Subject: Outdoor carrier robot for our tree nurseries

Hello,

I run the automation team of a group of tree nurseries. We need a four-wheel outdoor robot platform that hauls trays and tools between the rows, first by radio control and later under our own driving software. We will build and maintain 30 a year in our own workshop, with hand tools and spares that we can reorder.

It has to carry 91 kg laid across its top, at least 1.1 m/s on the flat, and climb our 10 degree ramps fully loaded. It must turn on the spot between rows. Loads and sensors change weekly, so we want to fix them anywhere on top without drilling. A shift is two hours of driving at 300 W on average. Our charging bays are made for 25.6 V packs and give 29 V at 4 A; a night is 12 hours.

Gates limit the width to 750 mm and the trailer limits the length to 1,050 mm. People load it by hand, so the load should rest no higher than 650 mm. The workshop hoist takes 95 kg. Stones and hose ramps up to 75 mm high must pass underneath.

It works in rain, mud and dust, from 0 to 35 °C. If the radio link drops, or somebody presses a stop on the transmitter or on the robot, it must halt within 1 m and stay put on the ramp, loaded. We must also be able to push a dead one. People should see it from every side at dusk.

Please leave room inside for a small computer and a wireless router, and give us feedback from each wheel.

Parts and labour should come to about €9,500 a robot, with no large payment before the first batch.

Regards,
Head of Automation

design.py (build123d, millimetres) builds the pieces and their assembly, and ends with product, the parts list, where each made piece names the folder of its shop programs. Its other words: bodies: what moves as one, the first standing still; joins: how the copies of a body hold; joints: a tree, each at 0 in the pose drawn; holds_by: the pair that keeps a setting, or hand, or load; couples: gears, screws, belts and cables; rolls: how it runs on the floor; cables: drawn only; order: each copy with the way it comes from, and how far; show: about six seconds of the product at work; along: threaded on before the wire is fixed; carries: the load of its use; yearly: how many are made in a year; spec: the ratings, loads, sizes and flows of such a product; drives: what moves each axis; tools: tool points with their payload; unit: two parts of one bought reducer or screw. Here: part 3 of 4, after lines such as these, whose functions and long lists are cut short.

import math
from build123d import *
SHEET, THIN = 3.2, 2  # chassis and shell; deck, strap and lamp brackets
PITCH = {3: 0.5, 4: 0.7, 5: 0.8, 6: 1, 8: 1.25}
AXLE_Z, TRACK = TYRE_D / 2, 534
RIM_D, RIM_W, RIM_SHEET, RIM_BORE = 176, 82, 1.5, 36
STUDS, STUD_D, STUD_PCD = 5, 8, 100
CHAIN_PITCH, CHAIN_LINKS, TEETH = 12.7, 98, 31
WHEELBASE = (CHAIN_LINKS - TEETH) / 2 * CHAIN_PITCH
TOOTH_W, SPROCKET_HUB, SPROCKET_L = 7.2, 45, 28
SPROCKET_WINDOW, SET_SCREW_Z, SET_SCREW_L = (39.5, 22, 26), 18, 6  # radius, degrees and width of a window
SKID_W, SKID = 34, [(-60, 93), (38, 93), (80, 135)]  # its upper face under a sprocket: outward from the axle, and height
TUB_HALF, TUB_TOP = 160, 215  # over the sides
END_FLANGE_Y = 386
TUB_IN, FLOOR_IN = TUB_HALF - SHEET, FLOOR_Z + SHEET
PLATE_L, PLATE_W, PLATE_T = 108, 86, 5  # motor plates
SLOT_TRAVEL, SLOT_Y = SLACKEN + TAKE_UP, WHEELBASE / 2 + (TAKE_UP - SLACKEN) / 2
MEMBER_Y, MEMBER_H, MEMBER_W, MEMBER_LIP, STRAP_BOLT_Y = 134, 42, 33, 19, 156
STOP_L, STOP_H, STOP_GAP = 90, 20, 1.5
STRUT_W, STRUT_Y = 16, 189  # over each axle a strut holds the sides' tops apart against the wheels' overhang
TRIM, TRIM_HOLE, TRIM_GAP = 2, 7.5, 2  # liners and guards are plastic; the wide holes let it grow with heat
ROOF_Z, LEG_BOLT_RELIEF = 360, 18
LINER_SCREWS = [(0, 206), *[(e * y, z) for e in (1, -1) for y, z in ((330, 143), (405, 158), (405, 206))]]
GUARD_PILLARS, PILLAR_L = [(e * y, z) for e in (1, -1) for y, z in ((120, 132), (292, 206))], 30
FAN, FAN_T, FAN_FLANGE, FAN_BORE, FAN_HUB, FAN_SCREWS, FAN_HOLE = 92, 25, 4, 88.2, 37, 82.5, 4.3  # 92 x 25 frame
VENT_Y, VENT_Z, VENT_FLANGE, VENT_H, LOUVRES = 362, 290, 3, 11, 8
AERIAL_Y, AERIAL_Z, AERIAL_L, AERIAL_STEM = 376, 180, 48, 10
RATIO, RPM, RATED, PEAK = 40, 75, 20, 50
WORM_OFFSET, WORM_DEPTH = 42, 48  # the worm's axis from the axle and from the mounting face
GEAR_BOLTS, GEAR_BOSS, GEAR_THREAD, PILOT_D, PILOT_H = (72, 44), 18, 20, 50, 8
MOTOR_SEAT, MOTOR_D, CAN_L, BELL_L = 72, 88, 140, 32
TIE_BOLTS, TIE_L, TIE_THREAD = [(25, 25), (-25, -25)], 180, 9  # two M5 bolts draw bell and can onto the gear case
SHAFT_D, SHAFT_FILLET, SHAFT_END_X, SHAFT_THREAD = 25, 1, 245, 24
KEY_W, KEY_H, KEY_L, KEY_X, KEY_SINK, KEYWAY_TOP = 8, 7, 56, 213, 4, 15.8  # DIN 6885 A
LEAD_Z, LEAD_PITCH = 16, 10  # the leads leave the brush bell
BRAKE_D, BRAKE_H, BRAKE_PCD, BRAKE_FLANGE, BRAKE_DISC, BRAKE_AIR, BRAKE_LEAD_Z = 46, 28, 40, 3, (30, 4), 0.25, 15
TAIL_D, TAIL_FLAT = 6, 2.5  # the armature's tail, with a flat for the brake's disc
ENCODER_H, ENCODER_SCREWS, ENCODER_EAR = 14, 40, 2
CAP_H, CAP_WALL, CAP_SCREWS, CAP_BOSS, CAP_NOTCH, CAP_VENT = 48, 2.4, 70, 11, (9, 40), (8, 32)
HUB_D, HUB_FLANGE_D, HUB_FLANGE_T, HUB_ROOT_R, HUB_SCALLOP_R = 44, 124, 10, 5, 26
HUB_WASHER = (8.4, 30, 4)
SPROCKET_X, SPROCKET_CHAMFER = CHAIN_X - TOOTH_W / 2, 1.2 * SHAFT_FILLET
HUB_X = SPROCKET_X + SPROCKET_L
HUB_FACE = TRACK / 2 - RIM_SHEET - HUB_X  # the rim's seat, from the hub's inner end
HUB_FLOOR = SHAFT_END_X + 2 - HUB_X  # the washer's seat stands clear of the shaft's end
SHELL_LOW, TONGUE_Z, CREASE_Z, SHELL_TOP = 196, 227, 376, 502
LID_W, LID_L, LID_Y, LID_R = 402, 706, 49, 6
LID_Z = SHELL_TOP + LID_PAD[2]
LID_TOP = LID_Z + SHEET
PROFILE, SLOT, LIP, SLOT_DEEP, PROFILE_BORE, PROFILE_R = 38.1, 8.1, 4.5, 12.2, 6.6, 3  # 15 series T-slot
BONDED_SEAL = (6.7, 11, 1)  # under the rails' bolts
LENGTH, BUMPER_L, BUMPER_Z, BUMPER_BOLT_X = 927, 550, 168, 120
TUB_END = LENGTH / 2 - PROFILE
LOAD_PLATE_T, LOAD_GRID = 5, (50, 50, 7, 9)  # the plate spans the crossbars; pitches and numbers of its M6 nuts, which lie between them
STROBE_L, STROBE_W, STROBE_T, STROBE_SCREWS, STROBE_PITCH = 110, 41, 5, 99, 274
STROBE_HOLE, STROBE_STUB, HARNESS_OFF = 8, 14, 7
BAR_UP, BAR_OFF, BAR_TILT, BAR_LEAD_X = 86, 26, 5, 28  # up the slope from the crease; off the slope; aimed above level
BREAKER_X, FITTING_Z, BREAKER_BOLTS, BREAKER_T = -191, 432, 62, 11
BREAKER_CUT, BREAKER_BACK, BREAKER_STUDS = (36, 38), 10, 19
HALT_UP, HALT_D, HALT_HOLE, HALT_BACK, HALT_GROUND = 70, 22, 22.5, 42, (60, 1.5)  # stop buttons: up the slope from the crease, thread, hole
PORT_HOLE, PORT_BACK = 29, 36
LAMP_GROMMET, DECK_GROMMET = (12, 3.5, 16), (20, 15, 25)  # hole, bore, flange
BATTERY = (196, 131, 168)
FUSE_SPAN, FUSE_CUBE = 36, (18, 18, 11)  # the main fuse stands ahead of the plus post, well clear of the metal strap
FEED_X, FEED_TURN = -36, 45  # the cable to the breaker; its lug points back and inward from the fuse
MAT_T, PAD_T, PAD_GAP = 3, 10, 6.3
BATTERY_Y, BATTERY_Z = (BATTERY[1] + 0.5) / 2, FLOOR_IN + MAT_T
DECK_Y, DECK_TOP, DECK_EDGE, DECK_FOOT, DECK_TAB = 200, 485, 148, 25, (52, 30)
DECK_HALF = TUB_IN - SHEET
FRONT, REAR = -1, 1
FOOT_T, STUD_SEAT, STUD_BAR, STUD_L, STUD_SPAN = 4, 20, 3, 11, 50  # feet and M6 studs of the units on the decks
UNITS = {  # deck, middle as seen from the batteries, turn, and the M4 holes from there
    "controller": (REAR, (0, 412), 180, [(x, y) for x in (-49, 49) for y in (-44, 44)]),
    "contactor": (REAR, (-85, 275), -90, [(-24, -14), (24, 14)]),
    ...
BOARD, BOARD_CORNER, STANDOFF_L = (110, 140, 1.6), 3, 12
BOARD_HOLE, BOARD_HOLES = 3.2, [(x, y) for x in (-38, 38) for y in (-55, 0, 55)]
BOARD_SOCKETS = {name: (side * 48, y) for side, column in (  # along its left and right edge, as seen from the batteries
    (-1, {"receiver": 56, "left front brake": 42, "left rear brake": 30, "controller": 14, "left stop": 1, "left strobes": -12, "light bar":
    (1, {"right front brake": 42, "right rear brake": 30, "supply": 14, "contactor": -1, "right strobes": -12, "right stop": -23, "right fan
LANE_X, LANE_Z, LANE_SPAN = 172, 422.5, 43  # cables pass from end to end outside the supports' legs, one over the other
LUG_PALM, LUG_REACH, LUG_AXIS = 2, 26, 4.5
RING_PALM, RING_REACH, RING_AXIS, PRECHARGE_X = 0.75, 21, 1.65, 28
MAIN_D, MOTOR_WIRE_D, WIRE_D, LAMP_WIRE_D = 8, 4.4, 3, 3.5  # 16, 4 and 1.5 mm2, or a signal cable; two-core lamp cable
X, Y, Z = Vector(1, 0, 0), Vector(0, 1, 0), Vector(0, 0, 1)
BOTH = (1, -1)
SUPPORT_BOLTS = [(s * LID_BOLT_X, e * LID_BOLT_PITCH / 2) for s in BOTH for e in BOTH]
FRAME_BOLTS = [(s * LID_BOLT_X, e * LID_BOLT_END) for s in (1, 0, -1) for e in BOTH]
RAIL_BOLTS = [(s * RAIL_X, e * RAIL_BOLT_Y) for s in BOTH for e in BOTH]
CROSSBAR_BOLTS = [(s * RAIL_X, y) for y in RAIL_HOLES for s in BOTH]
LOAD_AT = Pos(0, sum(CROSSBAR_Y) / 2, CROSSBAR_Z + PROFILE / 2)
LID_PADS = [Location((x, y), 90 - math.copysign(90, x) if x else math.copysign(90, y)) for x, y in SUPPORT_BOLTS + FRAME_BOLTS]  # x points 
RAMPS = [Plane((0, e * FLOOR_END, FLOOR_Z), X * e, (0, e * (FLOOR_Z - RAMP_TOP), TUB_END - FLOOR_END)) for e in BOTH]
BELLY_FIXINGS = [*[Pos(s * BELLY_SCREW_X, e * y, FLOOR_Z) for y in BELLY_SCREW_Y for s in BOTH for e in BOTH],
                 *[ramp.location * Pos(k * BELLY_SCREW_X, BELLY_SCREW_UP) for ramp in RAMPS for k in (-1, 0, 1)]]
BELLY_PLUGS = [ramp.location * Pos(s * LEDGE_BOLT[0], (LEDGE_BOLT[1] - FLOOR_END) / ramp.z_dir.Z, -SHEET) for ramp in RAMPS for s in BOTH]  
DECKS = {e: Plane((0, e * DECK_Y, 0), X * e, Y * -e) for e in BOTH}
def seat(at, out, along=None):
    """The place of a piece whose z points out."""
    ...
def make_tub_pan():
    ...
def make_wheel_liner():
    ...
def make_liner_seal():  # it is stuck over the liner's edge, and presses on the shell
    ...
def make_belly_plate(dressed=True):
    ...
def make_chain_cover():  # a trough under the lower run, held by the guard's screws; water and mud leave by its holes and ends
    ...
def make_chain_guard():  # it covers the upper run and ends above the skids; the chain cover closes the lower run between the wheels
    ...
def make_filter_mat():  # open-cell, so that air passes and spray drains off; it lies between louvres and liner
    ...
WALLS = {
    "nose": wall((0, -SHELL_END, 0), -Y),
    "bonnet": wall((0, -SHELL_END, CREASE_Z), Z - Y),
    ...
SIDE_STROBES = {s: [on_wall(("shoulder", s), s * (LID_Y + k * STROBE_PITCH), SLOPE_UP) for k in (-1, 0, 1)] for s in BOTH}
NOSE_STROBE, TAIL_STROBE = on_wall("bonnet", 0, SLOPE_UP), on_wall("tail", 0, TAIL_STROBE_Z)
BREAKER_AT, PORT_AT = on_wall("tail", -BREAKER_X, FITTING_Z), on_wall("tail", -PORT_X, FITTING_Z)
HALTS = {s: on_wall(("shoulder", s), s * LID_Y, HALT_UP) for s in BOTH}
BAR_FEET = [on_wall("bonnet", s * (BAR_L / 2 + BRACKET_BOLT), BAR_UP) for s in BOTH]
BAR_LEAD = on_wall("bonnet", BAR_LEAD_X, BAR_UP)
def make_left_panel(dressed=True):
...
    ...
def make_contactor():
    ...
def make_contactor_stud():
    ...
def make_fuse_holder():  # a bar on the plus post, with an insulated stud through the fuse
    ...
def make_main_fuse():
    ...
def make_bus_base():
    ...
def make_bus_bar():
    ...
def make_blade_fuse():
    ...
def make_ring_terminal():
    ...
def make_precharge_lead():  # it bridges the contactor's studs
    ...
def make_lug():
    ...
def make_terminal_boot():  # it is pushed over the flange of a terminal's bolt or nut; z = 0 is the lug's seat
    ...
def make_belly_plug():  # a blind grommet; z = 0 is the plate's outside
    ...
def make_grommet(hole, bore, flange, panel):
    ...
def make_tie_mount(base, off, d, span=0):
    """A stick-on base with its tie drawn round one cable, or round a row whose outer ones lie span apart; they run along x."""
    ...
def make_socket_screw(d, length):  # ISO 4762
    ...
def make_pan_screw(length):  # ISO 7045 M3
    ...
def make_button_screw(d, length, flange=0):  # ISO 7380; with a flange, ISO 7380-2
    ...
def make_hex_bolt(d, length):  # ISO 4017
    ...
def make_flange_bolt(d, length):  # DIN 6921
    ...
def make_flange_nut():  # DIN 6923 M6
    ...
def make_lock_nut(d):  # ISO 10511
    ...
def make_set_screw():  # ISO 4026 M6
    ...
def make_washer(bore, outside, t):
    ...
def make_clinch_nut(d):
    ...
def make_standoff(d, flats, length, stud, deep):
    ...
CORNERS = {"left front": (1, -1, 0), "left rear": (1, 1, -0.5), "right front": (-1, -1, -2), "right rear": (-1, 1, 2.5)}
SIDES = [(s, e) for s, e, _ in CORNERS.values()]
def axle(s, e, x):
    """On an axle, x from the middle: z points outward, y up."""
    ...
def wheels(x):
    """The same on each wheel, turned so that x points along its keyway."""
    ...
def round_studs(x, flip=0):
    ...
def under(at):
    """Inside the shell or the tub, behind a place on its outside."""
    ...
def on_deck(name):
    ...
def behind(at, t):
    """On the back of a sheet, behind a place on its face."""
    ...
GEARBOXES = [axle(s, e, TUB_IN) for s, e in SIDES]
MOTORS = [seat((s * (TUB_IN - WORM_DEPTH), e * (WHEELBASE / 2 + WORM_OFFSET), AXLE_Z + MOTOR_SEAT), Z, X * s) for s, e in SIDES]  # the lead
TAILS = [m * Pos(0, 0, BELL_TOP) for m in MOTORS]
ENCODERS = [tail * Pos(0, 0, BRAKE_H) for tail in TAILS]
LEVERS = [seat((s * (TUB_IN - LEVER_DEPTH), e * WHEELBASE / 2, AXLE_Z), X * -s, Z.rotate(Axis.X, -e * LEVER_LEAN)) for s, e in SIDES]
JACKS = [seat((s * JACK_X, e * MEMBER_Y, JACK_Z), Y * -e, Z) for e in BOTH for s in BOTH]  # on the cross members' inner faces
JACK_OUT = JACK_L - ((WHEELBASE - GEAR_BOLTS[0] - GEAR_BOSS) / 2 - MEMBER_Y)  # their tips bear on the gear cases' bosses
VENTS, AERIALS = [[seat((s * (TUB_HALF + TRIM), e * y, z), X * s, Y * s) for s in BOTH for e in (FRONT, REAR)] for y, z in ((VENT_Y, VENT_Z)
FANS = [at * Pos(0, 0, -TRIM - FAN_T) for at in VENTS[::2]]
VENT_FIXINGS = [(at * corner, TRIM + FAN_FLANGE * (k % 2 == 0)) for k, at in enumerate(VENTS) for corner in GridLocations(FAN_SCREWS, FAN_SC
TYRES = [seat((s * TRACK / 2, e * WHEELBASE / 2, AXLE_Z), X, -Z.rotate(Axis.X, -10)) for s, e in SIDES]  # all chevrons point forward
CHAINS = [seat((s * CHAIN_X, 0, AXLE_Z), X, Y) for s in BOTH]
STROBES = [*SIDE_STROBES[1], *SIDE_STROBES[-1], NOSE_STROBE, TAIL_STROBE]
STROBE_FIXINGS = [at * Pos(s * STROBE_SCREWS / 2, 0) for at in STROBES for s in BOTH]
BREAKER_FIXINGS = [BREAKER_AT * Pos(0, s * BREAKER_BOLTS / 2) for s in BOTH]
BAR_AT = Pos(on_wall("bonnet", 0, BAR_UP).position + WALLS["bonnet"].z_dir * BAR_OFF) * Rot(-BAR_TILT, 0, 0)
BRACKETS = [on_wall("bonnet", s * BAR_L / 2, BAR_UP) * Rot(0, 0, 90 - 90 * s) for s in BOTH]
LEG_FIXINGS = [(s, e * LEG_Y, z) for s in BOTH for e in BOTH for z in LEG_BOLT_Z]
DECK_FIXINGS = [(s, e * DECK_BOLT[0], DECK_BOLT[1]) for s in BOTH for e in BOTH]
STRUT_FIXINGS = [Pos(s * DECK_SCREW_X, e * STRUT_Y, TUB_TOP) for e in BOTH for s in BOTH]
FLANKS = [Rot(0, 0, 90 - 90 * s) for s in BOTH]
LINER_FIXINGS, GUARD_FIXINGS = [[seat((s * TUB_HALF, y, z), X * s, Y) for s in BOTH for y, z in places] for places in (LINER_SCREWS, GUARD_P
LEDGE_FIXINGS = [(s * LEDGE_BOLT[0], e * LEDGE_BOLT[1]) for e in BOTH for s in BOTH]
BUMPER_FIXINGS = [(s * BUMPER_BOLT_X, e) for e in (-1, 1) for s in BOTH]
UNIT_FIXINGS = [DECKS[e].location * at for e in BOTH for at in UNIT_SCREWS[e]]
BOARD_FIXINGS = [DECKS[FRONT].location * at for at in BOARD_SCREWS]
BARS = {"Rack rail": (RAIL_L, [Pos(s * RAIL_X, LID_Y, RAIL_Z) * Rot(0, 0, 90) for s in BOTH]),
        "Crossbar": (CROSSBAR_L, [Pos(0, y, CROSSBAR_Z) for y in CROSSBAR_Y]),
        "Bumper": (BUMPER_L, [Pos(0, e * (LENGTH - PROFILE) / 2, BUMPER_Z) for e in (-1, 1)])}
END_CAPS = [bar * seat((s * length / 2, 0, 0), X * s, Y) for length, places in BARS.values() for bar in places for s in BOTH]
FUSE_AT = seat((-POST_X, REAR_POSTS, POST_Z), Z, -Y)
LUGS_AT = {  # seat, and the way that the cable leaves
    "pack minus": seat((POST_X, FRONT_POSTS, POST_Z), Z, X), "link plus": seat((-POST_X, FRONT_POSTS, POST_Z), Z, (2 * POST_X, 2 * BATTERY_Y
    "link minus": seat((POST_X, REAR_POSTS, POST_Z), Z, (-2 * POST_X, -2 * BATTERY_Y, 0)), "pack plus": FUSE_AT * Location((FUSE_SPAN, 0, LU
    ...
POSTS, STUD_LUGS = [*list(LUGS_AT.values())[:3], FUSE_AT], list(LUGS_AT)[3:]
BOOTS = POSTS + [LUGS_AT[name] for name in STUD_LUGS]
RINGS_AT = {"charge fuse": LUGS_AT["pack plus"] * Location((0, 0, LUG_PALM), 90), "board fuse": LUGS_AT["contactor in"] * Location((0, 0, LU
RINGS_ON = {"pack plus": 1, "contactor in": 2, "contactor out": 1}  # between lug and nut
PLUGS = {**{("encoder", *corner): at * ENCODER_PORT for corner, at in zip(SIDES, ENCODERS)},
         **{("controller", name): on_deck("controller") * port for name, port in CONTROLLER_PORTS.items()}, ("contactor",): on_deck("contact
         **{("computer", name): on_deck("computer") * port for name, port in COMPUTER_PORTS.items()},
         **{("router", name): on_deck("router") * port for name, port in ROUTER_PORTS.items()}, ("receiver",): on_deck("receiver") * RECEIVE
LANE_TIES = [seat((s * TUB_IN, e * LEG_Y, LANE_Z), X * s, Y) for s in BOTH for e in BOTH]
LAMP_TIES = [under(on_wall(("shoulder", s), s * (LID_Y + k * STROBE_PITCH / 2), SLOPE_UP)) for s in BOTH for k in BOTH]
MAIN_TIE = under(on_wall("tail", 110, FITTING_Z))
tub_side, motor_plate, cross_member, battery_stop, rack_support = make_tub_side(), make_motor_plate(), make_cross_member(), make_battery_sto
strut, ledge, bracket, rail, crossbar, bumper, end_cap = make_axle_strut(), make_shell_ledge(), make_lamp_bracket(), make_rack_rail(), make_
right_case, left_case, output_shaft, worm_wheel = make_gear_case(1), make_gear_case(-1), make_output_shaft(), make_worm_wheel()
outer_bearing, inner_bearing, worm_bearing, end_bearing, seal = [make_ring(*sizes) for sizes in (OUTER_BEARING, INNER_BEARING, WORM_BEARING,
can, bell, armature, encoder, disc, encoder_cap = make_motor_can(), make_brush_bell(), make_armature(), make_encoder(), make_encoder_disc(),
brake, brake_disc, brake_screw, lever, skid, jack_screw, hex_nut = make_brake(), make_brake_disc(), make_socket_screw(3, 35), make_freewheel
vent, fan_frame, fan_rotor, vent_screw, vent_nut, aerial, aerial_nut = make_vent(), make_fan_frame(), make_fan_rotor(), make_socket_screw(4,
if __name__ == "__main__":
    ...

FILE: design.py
    filter_mat, belly_plug, terminal_boot, lane_tie = make_filter_mat(), make_belly_plug(), make_terminal_boot(), make_tie_mount(28, LANE_X - TUB_IN, MOTOR_WIRE_D, LANE_SPAN)
    tie_bolt, key, sprocket, chain = make_socket_screw(5, TIE_L), make_key(), make_sprocket(), make_chain()
    hub, rim, tyre, tube = make_hub(), make_rim(), make_tyre(), make_tube()
    bezel, lens, reflector, battery, lug, plug = make_strobe_bezel(), make_strobe_lens(), make_strobe_reflector(), make_battery(), make_lug(), make_plug()
    deck_grommet, lamp_tie, standoff, contactor_stud = make_grommet(*DECK_GROMMET, THIN), make_tie_mount(19, HARNESS_OFF, LAMP_WIRE_D), make_standoff(3, 5.5, STANDOFF_L, 6, 7), make_contactor_stud()
    clinch_3, clinch_4, clinch_6, slot_nut_6, slot_nut_8 = make_clinch_nut(3), make_clinch_nut(4), make_clinch_nut(6), make_slot_nut(6), make_slot_nut(8)
    bolt_6, lid_bolt, gearbox_bolt, stud, bumper_bolt, breaker_bolt = make_flange_bolt(6, 12), make_flange_bolt(6, 16), make_button_screw(8, 25, 17.8), make_hex_bolt(8, 25), make_hex_bolt(8, 16), make_hex_bolt(6, 20)
    hub_screw, crossbar_bolt, pivot_screw, unit_screw = make_socket_screw(8, 20), make_button_screw(8, 16), make_socket_screw(6, 12), make_socket_screw(4, 10)
    cap_screw, small_screw, strobe_screw, set_screw = make_socket_screw(4, 55), make_socket_screw(3, 8), make_pan_screw(12), make_set_screw()
    washer_8, washer_6, hub_washer, lock_nut, stud_nut = make_washer(8.4, 16, 1.6), make_washer(6.4, 12, 1.6), make_washer(*HUB_WASHER), make_lock_nut(8), make_flange_nut()
    liner, liner_seal, guard, pillar, trim_screw, clinch_5 = make_wheel_liner(), make_liner_seal(), make_chain_guard(), make_standoff(5, 8, PILLAR_L, 8, 10), make_button_screw(5, 10, 11.8), make_clinch_nut(5)
    lid_pad, rail_bolt, rail_seal, blade_fuse, ring = make_lid_pad(), make_button_screw(6, 14), make_washer(*BONDED_SEAL), make_blade_fuse(), make_ring_terminal()
    chain_cover, stop_button, stop_ground, stop_nut = make_chain_cover(), make_stop_button(), make_washer(HALT_HOLE, *HALT_GROUND), make_stop_nut()
    assembly = Compound(children=[
        Location() * make_tub_pan(),  # Tub pan-1
        *[seat((x, 0, AXLE_Z), X, Y) * tub_side for x in (TUB_IN, -TUB_HALF)],  # Tub side
        *[seat((s * TUB_HALF, e * SLOT_Y, AXLE_Z), X * s, Y) * motor_plate for s, e in SIDES],  # Motor plate
        *[seat((s * (TUB_HALF + SKID_W / 2), e * WHEELBASE / 2, 0), Z, X * e) * skid for s, e in SIDES],  # Chain skid
        *[seat((0, e * MEMBER_Y, FLOOR_IN), Z, X * e) * cross_member for e in BOTH],  # Cross member
        *[Pos(0, e * STRUT_Y, TUB_TOP - SHEET) * strut for e in BOTH],  # Axle strut
        *[seat((s * (BATTERY[0] / 2 + STOP_GAP), 0, FLOOR_IN), X * s, Y * s) * battery_stop for s in BOTH],  # Battery stop
        *[seat((s * DECK_HALF, 0, 0), Z, X * s) * rack_support for s in BOTH],  # Rack support
        *[at * liner for at in FLANKS],  # Wheel liner
        *[at * liner_seal for at in FLANKS],  # Liner seal
        *[at * Pos(0, 0, TRIM) * trim_screw for at in LINER_FIXINGS],  # Liner screw
        *[under(at) * clinch_5 for at in LINER_FIXINGS],  # Liner nut
        *[at * vent for at in VENTS],  # Vent
        *[at * filter_mat for at in VENTS],  # Filter mat
        *[at * fan_frame for at in FANS],  # Fan frame
        *[at * fan_rotor for at in FANS],  # Fan rotor
        *[at * Pos(0, 0, VENT_FLANGE) * vent_screw for at, _ in VENT_FIXINGS],  # Vent screw
        *[behind(at, t) * vent_nut for at, t in VENT_FIXINGS],  # Vent nut
        *[at * aerial for at in AERIALS],  # Aerial
        *[behind(at, TRIM) * aerial_nut for at in AERIALS],  # Aerial nut
        *[at * guard for at in FLANKS],  # Chain guard
        *[at * chain_cover for at in FLANKS],  # Chain cover
        *[at * Pos(0, 0, TRIM) * pillar for at in GUARD_FIXINGS],  # Guard pillar
        *[at * Pos(0, 0, 2 * TRIM + PILLAR_L + THIN * (k % 2 == 0)) * trim_screw for k, at in enumerate(GUARD_FIXINGS)],  # Guard screw
        *[under(at) * clinch_5 for at in GUARD_FIXINGS],  # Guard nut
        Location() * make_belly_plate(),  # Belly plate-1
        *[under(at) * trim_screw for at in BELLY_FIXINGS],  # Belly screw
        *[at * belly_plug for at in BELLY_PLUGS],  # Belly plug
        *[at * Pos(0, 0, SHEET) * clinch_5 for at in BELLY_FIXINGS],  # Belly nut
        Location() * make_nose_panel(),  # Nose panel-1
        Location() * make_tail_panel(),  # Tail panel-1
        Location() * make_left_panel(),  # Left panel-1
        Location() * make_right_panel(),  # Right panel-1
        Pos(0, LID_Y, SHELL_TOP - SHEET) * make_top_frame(),  # Top frame-1
        *[seat((0, e * END_FLANGE_Y, TUB_TOP + SHEET), Z, X * e) * ledge for e in BOTH],  # Shell ledge
        Pos(0, LID_Y, SHELL_TOP) * make_lid_gasket(),  # Lid gasket-1
        *[Pos(0, LID_Y, SHELL_TOP) * at * lid_pad for at in LID_PADS],  # Lid pad
        Pos(0, LID_Y, LID_Z) * make_lid(),  # Lid-1
        *[at * rail for at in BARS["Rack rail"][1]],  # Rack rail
        *[at * crossbar for at in BARS["Crossbar"][1]],  # Crossbar
        *[at * bumper for at in BARS["Bumper"][1]],  # Bumper
        *[at * end_cap for at in END_CAPS],  # End cap
        *[at * left_case for at, (s, e) in zip(GEARBOXES, SIDES) if s * e < 0],  # Left-hand gear case
        *[at * right_case for at, (s, e) in zip(GEARBOXES, SIDES) if s * e > 0],  # Right-hand gear case
        *[at * Pos(0, 0, OUTER_BEARING_Z) * outer_bearing for at in GEARBOXES],  # Output bearing
        *[at * Pos(0, 0, INNER_BEARING_Z) * inner_bearing for at in GEARBOXES],  # Inner bearing
        *[at * lever for at in LEVERS],  # Freewheel lever
        *[at * Pos(0, 0, PILOT_H - SHAFT_SEAL[2]) * seal for at in GEARBOXES],  # Shaft seal
        *[at * output_shaft for at in wheels(TUB_IN)],  # Output shaft
        *[at * worm_wheel for at in wheels(TUB_IN - WORM_DEPTH)],  # Worm wheel
        *[at * can for at in MOTORS],  # Motor can
        *[at * Pos(0, 0, CAN_L) * bell for at in MOTORS],  # Brush bell
        *[at * Pos(*p) * tie_bolt for at in TAILS for p in TIE_BOLTS],  # Tie bolt
        *[at * armature for at in MOTORS],  # Armature
        *[at * Pos(0, 0, WORM_BEARING_Z) * worm_bearing for at in MOTORS],  # Worm bearing
        *[at * Pos(0, 0, z) * end_bearing for at in MOTORS for z in (WORM_END - MOTOR_SEAT, BELL_TOP - 11)],  # End bearing
        *[at * brake for at in TAILS],  # Brake
        *[at * brake_disc for at in TAILS],  # Brake disc
        *[at * Pos(p) * brake_screw for at in ENCODERS for p in BRAKE_SCREWS],  # Brake screw
        *[at * encoder for at in ENCODERS],  # Encoder
        *[at * disc for at in ENCODERS],  # Encoder disc
        *[at * Pos(p + Z * ENCODER_EAR) * small_screw for at in ENCODERS for p in ENCODER_EARS],  # Encoder screw
        *[at * encoder_cap for at in TAILS],  # Encoder cap
        *[at * Pos(p + Z * CAP_H) * cap_screw for at in TAILS for p in CAP_POSTS],  # Cap screw
        *[axle(s, e, TUB_HALF + PLATE_T) * at * gearbox_bolt for s, e in SIDES for at in GridLocations(*GEAR_BOLTS, 2, 2)],  # Gearbox bolt
        *[at * Pos(0, 0, JACK_OUT) * jack_screw for at in JACKS],  # Jack screw
        *[at * hex_nut for at in JACKS],  # Jack lock nut
        *[under(at) * clinch_6 for at in JACKS],  # Jack nut
        *[at * seat((SHAFT_D / 2 - KEY_SINK, 0, 0), X, Z) * key for at in wheels(KEY_X)],  # Key
        *[at * sprocket for at in wheels(SPROCKET_X)],  # Sprocket
        *[at * seat((SHAFT_D / 2 - KEY_SINK + KEY_H + SET_SCREW_L, 0, SET_SCREW_Z), X, Z) * set_screw for at in wheels(SPROCKET_X)],  # Set screw
        *[at * chain for at in CHAINS],  # Chain
        *[at * hub for at in wheels(HUB_X)],  # Hub
        *[at * hub_washer for at in wheels(HUB_X + HUB_FLOOR)],  # Hub washer
        *[at * hub_screw for at in wheels(HUB_X + HUB_FLOOR + HUB_WASHER[2])],  # Hub screw
        *[at * stud for at in round_studs(HUB_X + HUB_FACE - HUB_FLANGE_T, 180)],  # Wheel stud
        *[at * rim for at in wheels(TRACK / 2)],  # Rim
        *[at * tyre for at in TYRES],  # Tyre
        *[at * tube for at in wheels(TRACK / 2)],  # Inner tube
        *[at * washer_8 for at in round_studs(TRACK / 2 + RIM_SHEET)],  # Wheel washer
        *[at * lock_nut for at in round_studs(TRACK / 2 + RIM_SHEET + 1.6)],  # Wheel nut
        *[at * bezel for at in STROBES],  # Strobe bezel
        *[at * Pos(0, 0, STROBE_T) * lens for at in STROBES],  # Strobe lens
        *[at * Pos(0, 0, STROBE_T) * reflector for at in STROBES],  # Strobe reflector
        *[at * Pos(0, 0, STROBE_T) * strobe_screw for at in STROBE_FIXINGS],  # Strobe screw
        *[under(at) * clinch_3 for at in STROBE_FIXINGS],  # Strobe nut
        BAR_AT * make_light_bar(),  # Light bar-1
        BAR_AT * make_light_bar_reflectors(),  # Light bar reflectors-1
        BAR_AT * make_light_bar_lens(),  # Light bar lens-1
        *[at * bracket for at in BRACKETS],  # Lamp bracket
        *[at * seat((THIN, 0, BAR_OFF), X) * washer_6 for at in BRACKETS],  # Pivot washer
        *[at * seat((THIN + 1.6, 0, BAR_OFF), X) * pivot_screw for at in BRACKETS],  # Pivot screw
        *[at * Pos(0, 0, THIN) * bolt_6 for at in BAR_FEET],  # Bracket bolt
        BAR_LEAD * make_grommet(*LAMP_GROMMET, SHEET),  # Lamp grommet-1
        BREAKER_AT * make_breaker(),  # Breaker-1
        BREAKER_AT * make_breaker_keys(),  # Breaker keys-1
        *[at * Pos(0, 0, BREAKER_T) * breaker_bolt for at in BREAKER_FIXINGS],  # Breaker bolt
        *[under(at) * clinch_6 for at in BAR_FEET + BREAKER_FIXINGS],  # Panel nut
        PORT_AT * make_charge_port(),  # Charge port-1
        PORT_AT * Pos(0, 0, 3) * make_port_cap(),  # Port cap-1
        under(PORT_AT) * make_port_nut(),  # Port nut-1
        *[at * stop_ground for at in HALTS.values()],  # Stop ground
        *[at * Pos(0, 0, HALT_GROUND[1]) * stop_button for at in HALTS.values()],  # Stop button
        *[under(at) * stop_nut for at in HALTS.values()],  # Stop nut
        *[at * lamp_tie for at in LAMP_TIES],  # Lamp tie
        MAIN_TIE * make_tie_mount(28, BREAKER_BACK - SHEET + LUG_AXIS, MAIN_D, BREAKER_STUDS),  # Main cable tie-1
        Pos(0, 0, FLOOR_IN) * make_battery_mat(),  # Battery mat-1
        *[Pos(0, e * BATTERY_Y, BATTERY_Z) * battery for e in (-1, 1)],  # Battery
        Pos(0, 0, STRAP_Z) * make_battery_strap(),  # Battery strap-1
        Pos(0, 0, STRAP_Z + STRAP_H - PAD_T) * make_strap_pad(),  # Strap pad-1
        *[Pos(0, e * STRAP_BOLT_Y, STRAP_Z + THIN) * bolt_6 for e in BOTH],  # Strap bolt
        *[seat((0, e * STRAP_BOLT_Y, STRAP_Z - SHEET), -Z) * clinch_6 for e in BOTH],  # Strap nut
        *[at * lug for at in LUGS_AT.values()],  # Cable lug
        FUSE_AT * make_fuse_holder(),  # Fuse holder-1

        FUSE_AT * Pos(FUSE_SPAN, 0, LUG_PALM) * make_main_fuse(),  # Main fuse-1
        *[at * Pos(0, 0, LUG_PALM) * bolt_6 for at in POSTS],  # Terminal bolt
        *[LUGS_AT[name] * Pos(0, 0, LUG_PALM + RINGS_ON.get(name, 0) * RING_PALM) * stud_nut for name in STUD_LUGS],  # Terminal nut
        *[at * terminal_boot for at in BOOTS],  # Terminal boot
        *[at * ring for at in RINGS_AT.values()],  # Ring terminal
        on_deck("contactor") * Pos(0, 0, STUD_SEAT + LUG_PALM) * make_precharge_lead(),  # Precharge lead-1
        DECKS[REAR].location * make_deck(),  # Deck-1
        DECKS[FRONT].location * make_front_deck(),  # Front deck-1
        *[DECKS[REAR].location * at * deck_grommet for at in FEEDS],  # Deck grommet
        on_deck("controller") * make_controller(),  # Motor controller-1
        on_deck("controller") * make_controller_terminals(),  # Controller terminals-1
        on_deck("computer") * make_computer(),  # Computer-1
        on_deck("router") * make_router(),  # Router-1
        on_deck("contactor") * make_contactor(),  # Contactor-1
        *[on_deck("contactor") * Pos(0, y) * contactor_stud for y in CONTACTOR_STUDS],  # Contactor stud
        on_deck("shunt") * make_shunt_regulator(),  # Shunt regulator-1
        on_deck("bus") * make_bus_base(),  # Bus base-1
        on_deck("bus") * make_bus_bar(),  # Bus bar-1
        on_deck("charge fuse") * blade_fuse,  # Charge fuse-1
        on_deck("board fuse") * blade_fuse,  # Board fuse-1
        on_deck("receiver") * make_receiver(),  # Receiver-1
        *[at * Pos(0, 0, FOOT_T) * unit_screw for at in UNIT_FIXINGS],  # Unit screw
        *[behind(at, THIN) * clinch_4 for at in UNIT_FIXINGS],  # Unit nut
        on_deck("board") * Pos(0, 0, STANDOFF_L) * make_power_board(),  # Power board-1
        *[at * standoff for at in BOARD_FIXINGS],  # Standoff
        *[behind(at, THIN) * clinch_3 for at in BOARD_FIXINGS],  # Standoff nut
        *[at * Pos(0, 0, STANDOFF_L + BOARD[2]) * small_screw for at in BOARD_FIXINGS],  # Board screw
        *[at * lane_tie for at in LANE_TIES],  # Lane tie
        *[at * Pos(0, 0, SOCKET_H) * plug for at in PLUGS.values()],  # Plug
        *[seat((s * TUB_HALF, y, z), X * s) * bolt_6 for s, y, z in LEG_FIXINGS],  # Leg bolt
        *[seat((s * DECK_HALF, y, z), X * -s) * clinch_6 for s, y, z in LEG_FIXINGS],  # Leg nut
        *[seat((s * (DECK_HALF - THIN), y, z), X * -s) * bolt_6 for s, y, z in DECK_FIXINGS],  # Deck bolt
        *[seat((s * TUB_IN, y, z), X * s) * clinch_6 for s, y, z in DECK_FIXINGS],  # Deck nut
        *[at * Pos(0, 0, THIN) * trim_screw for at in STRUT_FIXINGS],  # Deck screw
        *[under(at) * clinch_5 for at in STRUT_FIXINGS],  # Strut nut
        *[seat((*p, TUB_TOP), -Z) * bolt_6 for p in LEDGE_FIXINGS],  # Ledge bolt
        *[Pos(*p, TUB_TOP + 2 * SHEET) * clinch_6 for p in LEDGE_FIXINGS],  # Ledge nut
        *[Pos(x, LID_Y + y, LID_TOP) * lid_bolt for x, y in SUPPORT_BOLTS + FRAME_BOLTS],  # Lid bolt
        *[seat((x, LID_Y + y, SHELL_TOP - 2 * SHEET), -Z) * clinch_6 for x, y in SUPPORT_BOLTS],  # Support nut
        *[seat((x, LID_Y + y, SHELL_TOP - SHEET), -Z) * clinch_6 for x, y in FRAME_BOLTS],  # Frame nut
        *[seat((x, LID_Y + y, LID_Z), -Z) * rail_seal for x, y in RAIL_BOLTS],  # Rail seal
        *[seat((x, LID_Y + y, LID_Z - BONDED_SEAL[2]), -Z) * rail_bolt for x, y in RAIL_BOLTS],  # Rail bolt
        *[seat((x, LID_Y + y, LID_TOP + LIP), -Z, Y * -y) * slot_nut_6 for x, y in RAIL_BOLTS],  # Rail nut
        *[seat((x, LID_Y + y, LID_TOP + PROFILE - LIP), -Z) * crossbar_bolt for x, y in CROSSBAR_BOLTS],  # Crossbar bolt
        *[seat((x, LID_Y + y, LID_TOP + PROFILE + LIP), -Z, X * -x) * slot_nut_8 for x, y in CROSSBAR_BOLTS],  # Crossbar nut
        LOAD_AT * make_load_plate(),  # Load plate-1
        *[LOAD_AT * at * Rot(180, 0, 0) * clinch_6 for at in GridLocations(*LOAD_GRID)],  # Grid nut
        *[Pos(x, LID_Y + y, LID_TOP + 2 * PROFILE + LOAD_PLATE_T) * crossbar_bolt for x, y in CROSSBAR_BOLTS],  # Plate bolt
        *[seat((x, LID_Y + y, LID_TOP + 2 * PROFILE - LIP), Z, X * -x) * slot_nut_8 for x, y in CROSSBAR_BOLTS],  # Plate nut
        *[seat((x, e * (TUB_END - SHEET), BUMPER_Z), Y * -e) * washer_8 for x, e in BUMPER_FIXINGS],  # Bumper washer
        *[seat((x, e * (TUB_END - SHEET - 1.6), BUMPER_Z), Y * -e) * bumper_bolt for x, e in BUMPER_FIXINGS],  # Bumper bolt
        *[seat((x, e * (TUB_END + LIP), BUMPER_Z), Y * -e, X * -x) * slot_nut_8 for x, e in BUMPER_FIXINGS],  # Bumper nut
    ])


# ---------------------------------------------------------------- wiring

def cable(d, colour, *corners):
    """A cable from corner to corner, each bent to three and a quarter diameters."""
    corners = [Vector(c) for c in corners]
    ways = [(b - a).normalized() for a, b in zip(corners, corners[1:])]
    through = [(corners[0], ways[0])]
    for corner, a, b in zip(corners[1:], ways, ways[1:]):
        r, half = 3.25 * d, math.radians(a.get_angle(b)) / 2
        through += [(corner - a * r * math.tan(half), a), (corner + (b - a).normalized() * r * (1 / math.cos(half) - 1), (a + b).normalized()), (corner + b * r * math.tan(half), b)]
    through.append((corners[-1], ways[-1]))
    return {"d": d, "finish": f"{colour} rubber", "through": [["body", [round(v, 2) for v in p], [round(v, 4) for v in way]] for p, way in through]}


def point(at, *local):
    return (at * Pos(*local)).position


def mouth(name):
    return point(LUGS_AT[name], LUG_REACH, 0, LUG_AXIS)


def plug_end(*name, more=0):
    return point(PLUGS[name], 0, 0, SOCKET_H + PLUG_OUT + more)


def on_board(name, up=0):
    return point(on_deck("board") * Pos(*BOARD_SOCKETS[name]), 0, up, STANDOFF_L + BOARD[2])


NEAR, FAR = 36, 43  # before a deck, cables from its own end of the robot cross nearer than those from the other end
SIDE_NAMES = {1: "left", -1: "right"}


def rise(e, end, height, *via):
    """From a terminal out to a height before its deck, and on at that height through places (x, z). A list is an end that first runs along the deck."""
    end = end if isinstance(end, list) else [end]
    return [*end, *[Vector(x, e * (DECK_Y - height), z) for x, z in ((end[-1].X, end[-1].Z), *via)]]


def hop(colour, e, start, end, height):
    """A light cable between two terminals on one deck."""
    return cable(WIRE_D, colour, *rise(e, start, height), *rise(e, end, height)[::-1])


def to_board(name, x, z, height=NEAR):
    """The way in from beside the front deck to a socket of the board."""
    return rise(FRONT, on_board(name), height, (x, z))[::-1]


def level_plug(*name):
    return [plug_end(*name), plug_end(*name, more=12)]


def boot(strobe, way=Vector()):
    """Where the lamp harness meets a strobe's boot, from that way."""
    return point(strobe, 0, 0, -SHEET - HARNESS_OFF) + way * (STROBE_HOLE / 2 - 0.3)


def main_cables():
    def to_breaker(p, name):
        return (p.X, 305, p.Z), (p.X, 365, mouth(name).Z), (p.X, mouth(name).Y, mouth(name).Z), mouth(name)

    def supply(s):
        return point(on_deck("controller"), -s * SUPPLY_ENTRY_X, CONTROLLER[1] / 2, STUD_SEAT + LUG_AXIS)

    plus, minus, switched, bus, side = mouth("link plus"), mouth("link minus"), mouth("contactor out"), mouth("bus out"), 130
    way, arch, feed = (minus - plus).normalized(), Z * 19, point(DECKS[REAR].location * FEEDS[1], 0, 0, STUD_SEAT + LUG_AXIS)  # the link arches over the strap
    fused = mouth("pack plus")
    corner = Vector(FEED_X, fused.Y + (FEED_X - fused.X) / math.tan(math.radians(FEED_TURN)), fused.Z)
    return [
        cable(MAIN_D, "red", plus, plus + way * 12.5, plus + way * 28.5 + arch, minus - way * 28.5 + arch, minus - way * 12.5, minus),
        cable(MAIN_D, "red", fused, corner, *to_breaker(corner, "breaker in")),
        cable(MAIN_D, "red", mouth("contactor in"), feed, *to_breaker(feed, "breaker out")),
        cable(MAIN_D, "red", switched, switched + Z * 33, (supply(-1).X, switched.Y, switched.Z + 33), supply(-1)),
        cable(MAIN_D, "black", bus, (supply(1).X, bus.Y, bus.Z), supply(1)),
        cable(MAIN_D, "black", mouth("pack minus"), *[(side, p.Y, p.Z) for p in (mouth("pack minus"), mouth("bus in"))], mouth("bus in")),
    ]


def motor_cables():
    cables = []
    for (s, e), name, motor, tail in zip(SIDES, CORNERS, MOTORS, TAILS):
        for k, colour in enumerate(("red", "black")):
            start = point(motor, MOTOR_D / 2 + 4, 0, CAN_L + LEAD_Z) + Y * e * (k - 0.5) * LEAD_PITCH
            end, x = point(on_deck("controller"), -s * CONTROLLER[0] / 2, MOTOR_ENTRIES[e][k], MOTOR_ENTRY_Z), s * (LANE_X + 7 * k)
            lane = [(x, end.Y, end.Z)] if e == REAR else [(s * LANE_X, y, end.Z) for y in (-end.Y, end.Y)]
            cables.append(cable(MOTOR_WIRE_D, colour, start, (x, start.Y, start.Z), *lane, end))
        start, (x, height) = plug_end("encoder", s, e), (s * LANE_X, FAR) if e == FRONT else (s * (LANE_X - 8), NEAR)
        cables.append(cable(WIRE_D, "grey", start, (x, start.Y, start.Z), *rise(REAR, plug_end("controller", (s, e)), height, (x, start.Z))[::-1]))
        start, z = point(tail, BRAKE_D / 2, 0, BRAKE_LEAD_Z), LANE_Z - 1.5
        if e == FRONT:
            cables.append(cable(WIRE_D, "grey", start, (s * (LANE_X - 8), start.Y, start.Z), *to_board(f"{name} brake", s * (LANE_X - 8), start.Z)))
        else:  # round the motor's leads
            cables.append(cable(WIRE_D, "grey", start, (s * (LANE_X + 14), start.Y, start.Z), (s * (LANE_X + 14), 172, z), (s * LANE_X, 144, z), *to_board(f"{name} brake", s * LANE_X, z, FAR)))
    return cables


def light_cables():
    def lane(colour, s, k, start, end, *via):
        """From the rear deck to the front one, k places up from the foot of a lane."""
        place = (s * LANE_X, LANE_Z - LANE_SPAN / 2 + 5 * k)
        return cable(WIRE_D, colour, *rise(REAR, start, FAR, *via, place), *rise(FRONT, end, FAR, place)[::-1])

    def to_port(colour, start, height, k, z, *via):
        x, pin = LANE_X + 24 + 3 * k, point(PORT_AT, -k * 5, 0, -PORT_BACK)
        return cable(WIRE_D, colour, *rise(REAR, start, height, *via, (x, z)), (x, 290, z), pin - Y * 45, pin)

    fuse = {name: [point(on_deck(name), 0, k * 11, BLADE_FUSE[2]) for k in (-1, 1)] for name in RINGS_AT}
    ring = {name: [point(at, RING_REACH + more, 0, RING_AXIS) for more in (0, 10)] for name, at in RINGS_AT.items()}
    bus = [point(on_deck("bus"), 0, y, STUD_SEAT + 3) for y in BUS_SCREWS]
    shunt = [point(on_deck("shunt"), -SHUNT[0] / 2, k * 4, STUD_SEAT) for k in BOTH]
    coil = level_plug("contactor")
    return [
        hop("red", REAR, ring["board fuse"], fuse["board fuse"][0], 49),
        hop("red", REAR, ring["charge fuse"], fuse["charge fuse"][0], 56),
        *[cable(WIRE_D, colour, p, (SUPPLY_BLOCK[0] / 2, p.Y, p.Z)) for colour, p in zip(("red", "black"), shunt)],
        lane("red", -1, 3, fuse["board fuse"][1], on_board("supply", 4)),
        lane("white", -1, 2, fuse["charge fuse"][1] - X * 2.5, on_board("supply")),
        lane("black", -1, 1, bus[1], on_board("supply", -4), (-135, 348)),
        cable(WIRE_D, "grey", *coil, (-140, DECK_Y - FAR, coil[1].Z + 6), (-LANE_X, DECK_Y - FAR, LANE_Z - LANE_SPAN / 2), *to_board("contactor", -LANE_X, LANE_Z - LANE_SPAN / 2, FAR)),
        lane("grey", 1, 3, plug_end("controller", "board"), on_board("controller")),
        lane("grey", 1, 2, plug_end("controller", "usb"), level_plug("computer", "usb")),
        hop("grey", FRONT, on_board("receiver"), plug_end("receiver"), 40),
        hop("black", FRONT, on_board("router"), level_plug("router", "supply"), 55),
        hop("black", FRONT, on_board("computer"), level_plug("computer", "supply"), 55),
        hop("blue", FRONT, level_plug("computer", "network"), level_plug("router", "network"), 49),
        to_port("red", fuse["charge fuse"][1] + X * 2.5, 50, 1, 384),
        to_port("black", bus[0], 45, -1, 376, (135, 376)),
    ]


def fan_and_aerial_cables():
    cables, over_roof = [], ROOF_Z + 16
    for s, fan in zip(BOTH, FANS):
        start, x = point(fan, 0, FAN / 2, 1.5), s * (LANE_X - 6)
        cables.append(cable(WIRE_D, "black", start, (start.X, start.Y, over_roof), (x, -320, over_roof), *to_board(f"{SIDE_NAMES[s]} fan", x, over_roof)))
    for s, name, z in ((1, "receiver", ROOF_Z + 10), (-1, "router", ROOF_Z + 6)):  # one lead runs back along its own side, and one across the nose
        for e, foot, x, height, turn_y in zip((FRONT, REAR), COAX[name], (LANE_X + 6, LANE_X + 12), (47, 51), (-345, AERIAL_Y)):
            end = point(AERIALS[2 * BOTH.index(s * e) + (e == REAR)], 0, 0, -AERIAL_STEM)
            drop = end - X * s * e * 32
            cables.append(cable(WIRE_D, "brown", *rise(FRONT, point(on_deck(name) * Pos(*foot), 0, 0, COAX_H), height, (s * 135, z), (s * x, z)), (s * x, turn_y, z), (drop.X, drop.Y, z), drop, end))
    return cables


def lamp_cables():
    cables = []
    for s, row in SIDE_STROBES.items():
        start, near, name = point(row[0], 0, 0, -STROBE_STUB), point(row[0], 0, 0, -STROBE_STUB - 35), f"{SIDE_NAMES[s]} strobes"
        cables.append(cable(LAMP_WIRE_D, "black", start, near, *to_board(name, near.X, on_board(name).Z)))
        cables += [cable(LAMP_WIRE_D, "black", boot(a, Y), boot(b, -Y)) for a, b in zip(row, row[1:])]
        start, near, name = point(HALTS[s], 0, 0, HALT_GROUND[1] - HALT_BACK), point(HALTS[s], 0, 0, -HALT_BACK - 20), f"{SIDE_NAMES[s]} stop"
        cables.append(cable(LAMP_WIRE_D, "black", start, near, *to_board(name, near.X, on_board(name).Z)))
    front, rear, nose, tail = boot(SIDE_STROBES[-1][0], -Y), boot(SIDE_STROBES[1][-1], Y), boot(NOSE_STROBE, -X), boot(TAIL_STROBE, X)
    outlet, inside, z = point(BAR_AT * BAR_OUTLET, 0, 0, BAR_OFF - 6), point(BAR_LEAD, 0, 0, -45), on_board("light bar").Z
    return cables + [
        cable(LAMP_WIRE_D, "black", front, (front.X, nose.Y, nose.Z), nose),
        cable(LAMP_WIRE_D, "black", rear, rear + Y * 30, (150, 385, tail.Z + 12), (110, tail.Y, tail.Z), tail),
        cable(LAMP_WIRE_D, "black", outlet, inside, (LANE_X, -325, z), *to_board("light bar", LANE_X, z)),
    ]


# ---------------------------------------------------------------- the product

def copies(name, count, first=1):
    return [f"{name}-{k}" for k in range(first, first + count)]


def share(name, each, k):
    """The k-th lot of copies, counted from 0."""
    return copies(name, each, k * each + 1)


def made(folder, material, finish, **more):
    return {"folder": folder, "material": material, "finish": finish, **more}


def bought(name, material, finish, grams, threads=(), **more):
    return {"bought": name, "material": material, "finish": finish, "grams": grams, **({"threads": list(threads)} if threads else {}), **more}


def thread(d, start, end, male=False, pitch=None):
    return {"male": male, "d": d, "pitch": pitch or PITCH[d], "from": list(start), "to": list(end)}


def flange_bolt(d, length, grams):
    return bought(f"hex flange bolt M{d} x {length}, class 8.8, zinc plated, DIN 6921", "steel, class 8.8", "zinc steel", grams, [thread(d, (0, 0, -2 * PITCH[d]), (0, 0, -length), True)])


def pillar_of(d, length, stud, deep, grams):
    return bought(f"male-female hexagon standoff M{d} x {length} + {stud}, brass", "brass", "brass", grams, [thread(d, (0, 0, 0), (0, 0, -stud), True), thread(d, (0, 0, length), (0, 0, length - deep))])


def slot_nut(d):
    return bought(f"T-slot nut for profile, slot 8, M{d}, drop-in with ball, steel", "mild steel", "zinc steel", 13, [thread(d, (0, 0, 1.2), (0, 0, -6.4))])


def stud_threads(*places):
    return [thread(6, (0, y, STUD_SEAT), (0, y, STUD_SEAT + STUD_L), True) for y in places]


def put(names, way=Z, travel=40):
    return {"put": [names] if isinstance(names, str) else list(names), "from": [round(v, 4) for v in way], "travel": travel}


def out_of(at):
    return Plane(at).z_dir


STEEL, ALUMINIUM, EXTRUDED, PLASTIC = "mild steel S235", "aluminium 5052-H32", "aluminium 6063-T6", "ABS"
TAN, BLACK, ANODISED = "#cdb98a paint", "black paint", "black anodised"
GEARMOTOR = f"wheelchair motor 24 V 250 W with thermal cut-out, worm gearbox {RATIO}:1 and freewheel lever, {RPM} rpm, {RATED} N m, shaft {SHAFT_D}"
BRAKE = f"spring-applied brake 0.5 N m, released by 24 V 7 W, {TAIL_D} bore, with friction flange and encoder holes"
ENCODER = f"incremental encoder kit, 256 lines, 5 V, {TAIL_D} bore"
COOLING_FAN, GRILLE = f"axial fan {FAN} x {FAN} x {FAN_T}, 24 V 3 W, 87 m3/h, IP55", f"louvred grille with filter mat for a {FAN} fan, IP44"
SPROCKET = (f"sprocket 08B-1, {TEETH} teeth, bore {SHAFT_D}, keyway {KEY_W}, black oxide; reworked by its supplier: hub turned to {SPROCKET_HUB} x {SPROCKET_L}, bore chamfered {SPROCKET_CHAMFER:g}, "
            f"{STUDS} windows {SPROCKET_WINDOW[2]} wide over {SPROCKET_WINDOW[1]} degrees on a {2 * SPROCKET_WINDOW[0]:g} circle, one at the keyway")
WHEEL = "tiller wheel 13 x 5.00-6 with inner tube, five-bolt steel rim, 130 kg"
STROBE, LIGHT_BAR = "12-LED surface strobe lamp 12 V 2 W, IP67, with its base gasket", "six-LED light bar 24 V 18 W, IP67"
BREAKER, PORT = "panel circuit breaker switch 100 A 48 V, waterproof, manual trip, with its panel gasket", "panel charging socket 24 V 10 A with gasket and cap"
CONTROL = "brushed motor controller 2 x 60 A, 34 V, with encoder inputs"
CONTACTOR, FUSE, BUS = "DC contactor 150 A, coil 24 V 7 W", "battery terminal fuse 125 A 58 V on its holder", "negative bus bar 150 A"
CASES = ["Left-hand gear case-1", "Right-hand gear case-1", "Right-hand gear case-2", "Left-hand gear case-2"]
CASE_THREADS = {hand: [thread(8, p.position, p.position - Z * GEAR_THREAD) for p in GridLocations(*GEAR_BOLTS, 2, 2)]
                + [thread(5, p, p - Y * TIE_THREAD) for p in tie_holes(hand)] for hand in BOTH}
STROBE_PANELS = 3 * ["Left panel-1"] + 3 * ["Right panel-1"] + ["Nose panel-1", "Tail panel-1"]
SOCKETS = copies("Encoder", 4) + 6 * ["Motor controller-1"] + ["Contactor-1"] + 3 * ["Computer-1"] + 2 * ["Router-1"] + ["Receiver-1"]
DECK_COPIES = {REAR: "Deck-1", FRONT: "Front deck-1"}
CLINCHED = {"Strobe nut": [p for p in STROBE_PANELS for _ in BOTH], "Panel nut": 2 * ["Nose panel-1"] + 2 * ["Tail panel-1"], "Strap nut": copies("Cross member", 2),
            "Unit nut": [DECK_COPIES[e] for e in BOTH for _ in UNIT_SCREWS[e]], "Standoff nut": len(BOARD_HOLES) * ["Front deck-1"], "Frame nut": 6 * ["Top frame-1"],
            "Belly nut": len(BELLY_FIXINGS) * ["Tub pan-1"], "Grid nut": LOAD_GRID[2] * LOAD_GRID[3] * ["Load plate-1"],
            **{name: [f"{sheet}-{k}" for k in (1, 2) for _ in range(each)] for name, sheet, each in
               (("Leg nut", "Rack support", 4), ("Deck nut", "Rack support", 2), ("Support nut", "Rack support", 2), ("Ledge nut", "Shell ledge", 2), ("Jack nut", "Cross member", 2),
                ("Strut nut", "Axle strut", 2), ("Liner nut", "Tub side", len(LINER_SCREWS)), ("Guard nut", "Tub side", len(GUARD_PILLARS)))}}


def clinched(sheet, nuts, way, *more):
    """Nuts that the press couldn't reach later go into their sheet before it is welded."""
    return {"group": sheet, "steps": [{"put": [sheet]}, put(nuts, way, 15), *more]}


def at_ends(name, k, pieces, travel):
    """Two slot nuts, or two end caps, go in at the ends of one bar."""
    n = 2 * list(BARS).index(name) + k
    return [put(c, out_of(at), travel) for c, at in zip(share(pieces, 2, n if pieces == "End cap" else k), END_CAPS[2 * n:])]


def bar_steps(name, k, *more):
    return {"group": f"{name} {k + 1}", "steps": [{"put": [f"{name}-{k + 1}"]}, *at_ends(name, k, f"{name} nut", 180), *(at_ends(name, k, "Plate nut", 180) if name == "Crossbar" else []),
                                                   *at_ends(name, k, "End cap", 25), *more]}


def belly_steps(name, way, travel):
    """Nuts or screws of the belly plate: on the floor, then on each ramp."""
    fixings = list(zip(copies(name, len(BELLY_FIXINGS)), map(out_of, BELLY_FIXINGS)))
    return [put([c for c, up in fixings if up == face], face * way, travel) for face in (Z, *[ramp.z_dir for ramp in RAMPS])]


def liner_steps(k):
    out, n, nuts = X * BOTH[k], k + 1, share("Vent nut", 8, k)
    return [{"group": f"liner {n}", "steps": [
                {"put": [f"Wheel liner-{n}"]}, put(share("Vent", 2, k) + share("Filter mat", 2, k) + share("Aerial", 2, k), out), put([f"Fan frame-{n}", f"Fan rotor-{n}"], -out), put(share("Vent screw", 8, k), out),
                *[{"put": nuts[j:4:2], "path": [[-out.X * 8, 0, 0], [0, 0, up * 30]]} for j, up in enumerate((-1, 1))], put(nuts[4:] + share("Aerial nut", 2, k), -out, 20)]},
            put(f"@liner {n}", out, 100), {"put": [f"Liner seal-{n}"], "in_place": "wound"},  # the seal is laid on along the edge
            put(share("Liner screw", len(LINER_SCREWS), k) + share("Guard pillar", len(GUARD_PILLARS), k), out)]


def gearmotor_steps(k):
    (s, e), n = SIDES[k], k + 1
    unit = [CASES[k], *share("End bearing", 2, k), *share("Tie bolt", 2, k),
            *[f"{name}-{n}" for name in ("Output bearing", "Inner bearing", "Shaft seal", "Output shaft", "Worm wheel", "Freewheel lever", "Motor can", "Brush bell", "Armature", "Worm bearing")]]
    return [{"group": f"gearmotor {n}", "steps": [{"put": unit}, put([f"Brake-{n}", f"Brake disc-{n}"], travel=50), put(share("Brake screw", 3, k), travel=50),
                                                  put([f"Encoder-{n}", f"Encoder disc-{n}"]), put(share("Encoder screw", 2, k)), put(f"Plug-{n}", X * s, 20),
                                                  put(f"Encoder cap-{n}", travel=60), put(share("Cap screw", 2, k), travel=70)]},
            {"put": [f"@gearmotor {n}"], "path": [[-s * 92, 0, 0], [0, e * 34, 5], [0, 0, 200]]}, put(share("Gearbox bolt", 4, k), X * s)]


def jack_steps(k):
    inward = out_of(JACKS[k])
    return [{"group": f"jack {k + 1}", "steps": [{"put": [f"Jack screw-{k + 1}"]}, put(f"Jack lock nut-{k + 1}", -inward, 50)]}, put(f"@jack {k + 1}", inward, 50)]


def axle_steps(k):
    out, n, keyway = X * SIDES[k][0], k + 1, Plane(wheels(0)[k]).x_dir
    return [put(f"Key-{n}", keyway, 15), put(f"Sprocket-{n}", out, 80), put(f"Set screw-{n}", keyway, 20)]


def hub_steps(k):
    out, n = X * SIDES[k][0], k + 1
    return [{"group": f"hub {n}", "steps": [{"put": [f"Hub-{n}"]}, put(share("Wheel stud", STUDS, k), -out)]}, put(f"@hub {n}", out, 60), put(f"Hub washer-{n}", out), put(f"Hub screw-{n}", out, 50)]


def wheel_steps(k):
    out, n = X * SIDES[k][0], k + 1
    return [put([f"Rim-{n}", f"Tyre-{n}", f"Inner tube-{n}"], out, 150), put(share("Wheel washer", STUDS, k), out, 70), put(share("Wheel nut", STUDS, k), out, 70)]


def strobe_steps(k):
    out, n = out_of(STROBES[k]), k + 1
    return [put([f"Strobe bezel-{n}", f"Strobe lens-{n}", f"Strobe reflector-{n}"], out), put(share("Strobe screw", 2, k), out)]


def support_steps(k):
    out, n = X * BOTH[k], k + 1
    return [{"group": f"support {n}", "steps": [{"put": [f"Rack support-{n}"]}, put(share("Leg nut", 4, k), -out), put(share("Deck nut", 2, k) + share("Lane tie", 2, k), out), put(share("Support nut", 2, k), -Z)]},
            put(f"@support {n}", Z, 80), put(share("Leg bolt", 4, k), out)]


def deck_steps(e, nuts, units, *more):
    """A deck is fitted out on the bench, and lowered between the rack supports."""
    out, sheet, k = DECKS[e].z_dir, DECK_COPIES[e], BOTH.index(e)
    screws = [n for n, deck in enumerate(CLINCHED["Unit nut"], 1) if deck == sheet]
    plugs = [put(f"Plug-{n}", out_of(at), 15) for n, (name, at) in enumerate(PLUGS.items(), 1) if name[0] in UNITS and UNITS[name[0]][0] == e]
    return [{"group": sheet, "steps": [{"put": [sheet]}, put([f"Unit nut-{n}" for n in screws] + nuts, -out), *[put(unit, out) for unit in units],
                                       put([f"Unit screw-{n}" for n in screws], out), *[put(pieces, out) for pieces in more], *plugs]},
            put(f"@{sheet}", Z, 300), put(share("Deck screw", 2, k), travel=20), *[put(f"Deck bolt-{2 * j + k + 1}", X * -s, 20) for j, s in enumerate(BOTH)]]


BONNET = WALLS["bonnet"].z_dir
ORDER = [
    {"put": ["Tub pan-1"]}, *belly_steps("Belly nut", 1, 15),
    *[{"group": f"side {k + 1}", "steps": [{"put": [f"Tub side-{k + 1}"]}, put(share("Liner nut", len(LINER_SCREWS), k) + share("Guard nut", len(GUARD_PILLARS), k), X * -s, 15),
                                           put(share("Motor plate", 2, k) + share("Chain skid", 2, k), X * s)]} for k, s in enumerate(BOTH)],
    put("@side 1", X, 80), put("@side 2", -X, 80),
    *[step for k, e in enumerate(BOTH) for step in (clinched(f"Cross member-{k + 1}", f"Strap nut-{k + 1}", -Z, put(share("Jack nut", 2, k), Y * e, 30)), put(f"@Cross member-{k + 1}", Z, 120))],
    put(copies("Battery stop", 2), Z, 120), *[step for k in range(2) for step in (clinched(f"Axle strut-{k + 1}", share("Strut nut", 2, k), -Z), put(f"@Axle strut-{k + 1}"))],
    *[step for k, e in enumerate((-1, 1)) for step in (bar_steps("Bumper", k), put(f"@Bumper {k + 1}", Y * e), put(share("Bumper washer", 2, k), Y * -e), {"put": share("Bumper bolt", 2, k), "path": [[0, -e * 60, 0], [0, 0, 100]]})],
    *[step for k in range(4) for step in gearmotor_steps(k)], *[step for k in range(4) for step in jack_steps(k)],
    *[step for k in range(2) for step in support_steps(k) + liner_steps(k)],
    *[step for k in range(4) for step in axle_steps(k)],
    {"put": copies("Chain", 2), "in_place": "wound"},  # laid round the sprockets and closed by its connecting link
    put("Battery mat-1", Z, 400),
    *deck_steps(REAR, [], [copies("Deck grommet", 2), ["Motor controller-1", "Controller terminals-1"], ["Contactor-1", *copies("Contactor stud", 2)], ["Bus base-1", "Bus bar-1"],
                           ["Shunt regulator-1", "Charge fuse-1", "Board fuse-1"]],
                copies("Cable lug", 2, 5) + copies("Cable lug", 2, 9), "Precharge lead-1", "Ring terminal-2", copies("Terminal nut", 2, 2) + copies("Terminal nut", 2, 6), copies("Terminal boot", 2, 6) + copies("Terminal boot", 2, 10)),
    *deck_steps(FRONT, copies("Standoff nut", len(BOARD_HOLES)), [["Computer-1", "Router-1", "Receiver-1"]], copies("Standoff", len(BOARD_HOLES)), "Power board-1", copies("Board screw", len(BOARD_HOLES))),
    {"group": "shell", "steps": [
        clinched("Top frame-1", copies("Frame nut", 6), -Z), *[clinched(f"Shell ledge-{k + 1}", share("Ledge nut", 2, k), Z) for k in range(2)],
        {"group": "nose", "steps": [{"put": ["Nose panel-1"]}, put(share("Panel nut", 2, 0) + share("Strobe nut", 2, 6), -BONNET, 200), put("@Shell ledge-2", Y, 140)]},
        {"group": "tail", "steps": [{"put": ["Tail panel-1"]}, put(share("Panel nut", 2, 1) + share("Strobe nut", 2, 7), -Y, 140), put("@Shell ledge-1", -Y, 140)]},
        *[clinched(f"{side} panel-1", share("Strobe nut", 6, k), -WALLS["shoulder", s].z_dir) for k, (side, s) in enumerate((("Left", 1), ("Right", -1)))],
        {"put": ["@Top frame-1"]}, put("@nose", -Y), put("@Left panel-1", X), put("@Right panel-1", -X), put("@tail", Y),
        *[step for k in range(len(STROBES)) for step in strobe_steps(k)],
        *[step for k, s in enumerate(BOTH) for step in (*[put(f"{name}-{k + 1}", WALLS["shoulder", s].z_dir, 60) for name in ("Stop ground", "Stop button")], put(f"Stop nut-{k + 1}", -WALLS["shoulder", s].z_dir, 50))],
        put("Lamp grommet-1", BONNET, 15),
        {"group": "light bar", "steps": [{"put": ["Light bar-1", "Light bar reflectors-1", "Light bar lens-1"]},
                                         *[put(f"{name}-{k + 1}", X * s, 20) for k, s in enumerate(BOTH) for name in ("Lamp bracket", "Pivot washer", "Pivot screw")]]},
        put("@light bar", BONNET), put(copies("Bracket bolt", 2), BONNET),
        put(["Breaker-1", "Breaker keys-1"], Y), put(copies("Breaker bolt", 2), Y), put(copies("Cable lug", 2, 7), -Y), put(copies("Terminal nut", 2, 4), -Y), put(copies("Terminal boot", 2, 8), -Y),
        put(["Charge port-1", "Port cap-1"], Y, 50), put("Port nut-1", -Y, 45),
        *[put(f"Lamp tie-{k + 1}", out_of(at), 15) for k, at in enumerate(LAMP_TIES)], {"put": ["Main cable tie-1"], "path": [[0, -80, 0], [0, 0, -300]]}]},
    put("@shell", Z, 330), put(copies("Ledge bolt", 4), -Z, 110),  # the leg bolts are tightened only now
    put("Belly plate-1", -Z), *belly_steps("Belly screw", -1, 30), *[put(share("Belly plug", 2, k), -ramp.z_dir, 15) for k, ramp in enumerate(RAMPS)],
    *[step for k in range(4) for step in hub_steps(k)],  # the jack screws now tension the chains, and the gearbox bolts are tightened through hubs and sprockets
    *[step for k, s in enumerate(BOTH) for step in ({"put": [f"Chain guard-{k + 1}"], "path": [[0, 0, 114], [s * 118, 0, 0], [0, 0, -330]]}, put(f"Chain cover-{k + 1}", -Z, 80), put(share("Guard screw", len(GUARD_PILLARS), k), X * s))],
    *[step for k in range(4) for step in wheel_steps(k)],
    # The batteries go in last, through the lid's opening, and the minus lug is the last terminal on and the first off
    put("Battery-1", Z, 400), put("Battery-2", Z, 400),
    {"group": "strap", "steps": [{"put": ["Battery strap-1"]}, put("Strap pad-1", -Z, 140)]}, put("@strap", Z, 350), put(copies("Strap bolt", 2)),
    put(["Fuse holder-1", "Main fuse-1"]), put(copies("Cable lug", 3, 2)), put("Ring terminal-1"), put(copies("Terminal bolt", 3, 2) + ["Terminal nut-1"]), put(copies("Terminal boot", 4, 2)),
    put("Cable lug-1"), put("Terminal bolt-1"), put("Terminal boot-1"),
    put("Lid gasket-1"), put(copies("Lid pad", len(LID_PADS))),
    *[bar_steps("Crossbar", k, put(share("Crossbar bolt", 2, k), -Z)) for k in range(2)],
    # The rails slide on over the crossbars' bolt heads, which are then tightened through the rails
    {"group": "rack", "steps": [{"put": ["@Crossbar 1"]}, put("Rack rail-1", Y, 200), put("Rack rail-2", Y, 200), put("@Crossbar 2", Y, 150),
                                *[step for k in range(2) for step in at_ends("Rack rail", k, "Rail nut", 180) + at_ends("Rack rail", k, "End cap", 25)],
                                clinched("Load plate-1", copies("Grid nut", LOAD_GRID[2] * LOAD_GRID[3]), -Z), put("@Load plate-1"), put(copies("Plate bolt", len(CROSSBAR_BOLTS)))]},
    {"group": "lid", "steps": [{"put": ["Lid-1"]}, put("@rack"), put(copies("Rail seal", 4), -Z), put(copies("Rail bolt", 4), -Z)]},
    put("@lid"), put(copies("Lid bolt", 10)),
]

product = {
    "name": "Four-wheel skid-steer outdoor robot platform",
    "yearly": 30,  # built to order
    "pieces": {
        "Tub pan": made("tub_pan", STEEL, BLACK),
        "Tub side": made("tub_side", STEEL, BLACK),
        "Motor plate": made("motor_plate", STEEL, BLACK),
        "Chain skid": made("chain_skid", STEEL, BLACK),
        "Cross member": made("cross_member", STEEL, BLACK),
        "Axle strut": made("axle_strut", STEEL, BLACK),
        "Battery stop": made("battery_stop", STEEL, BLACK),
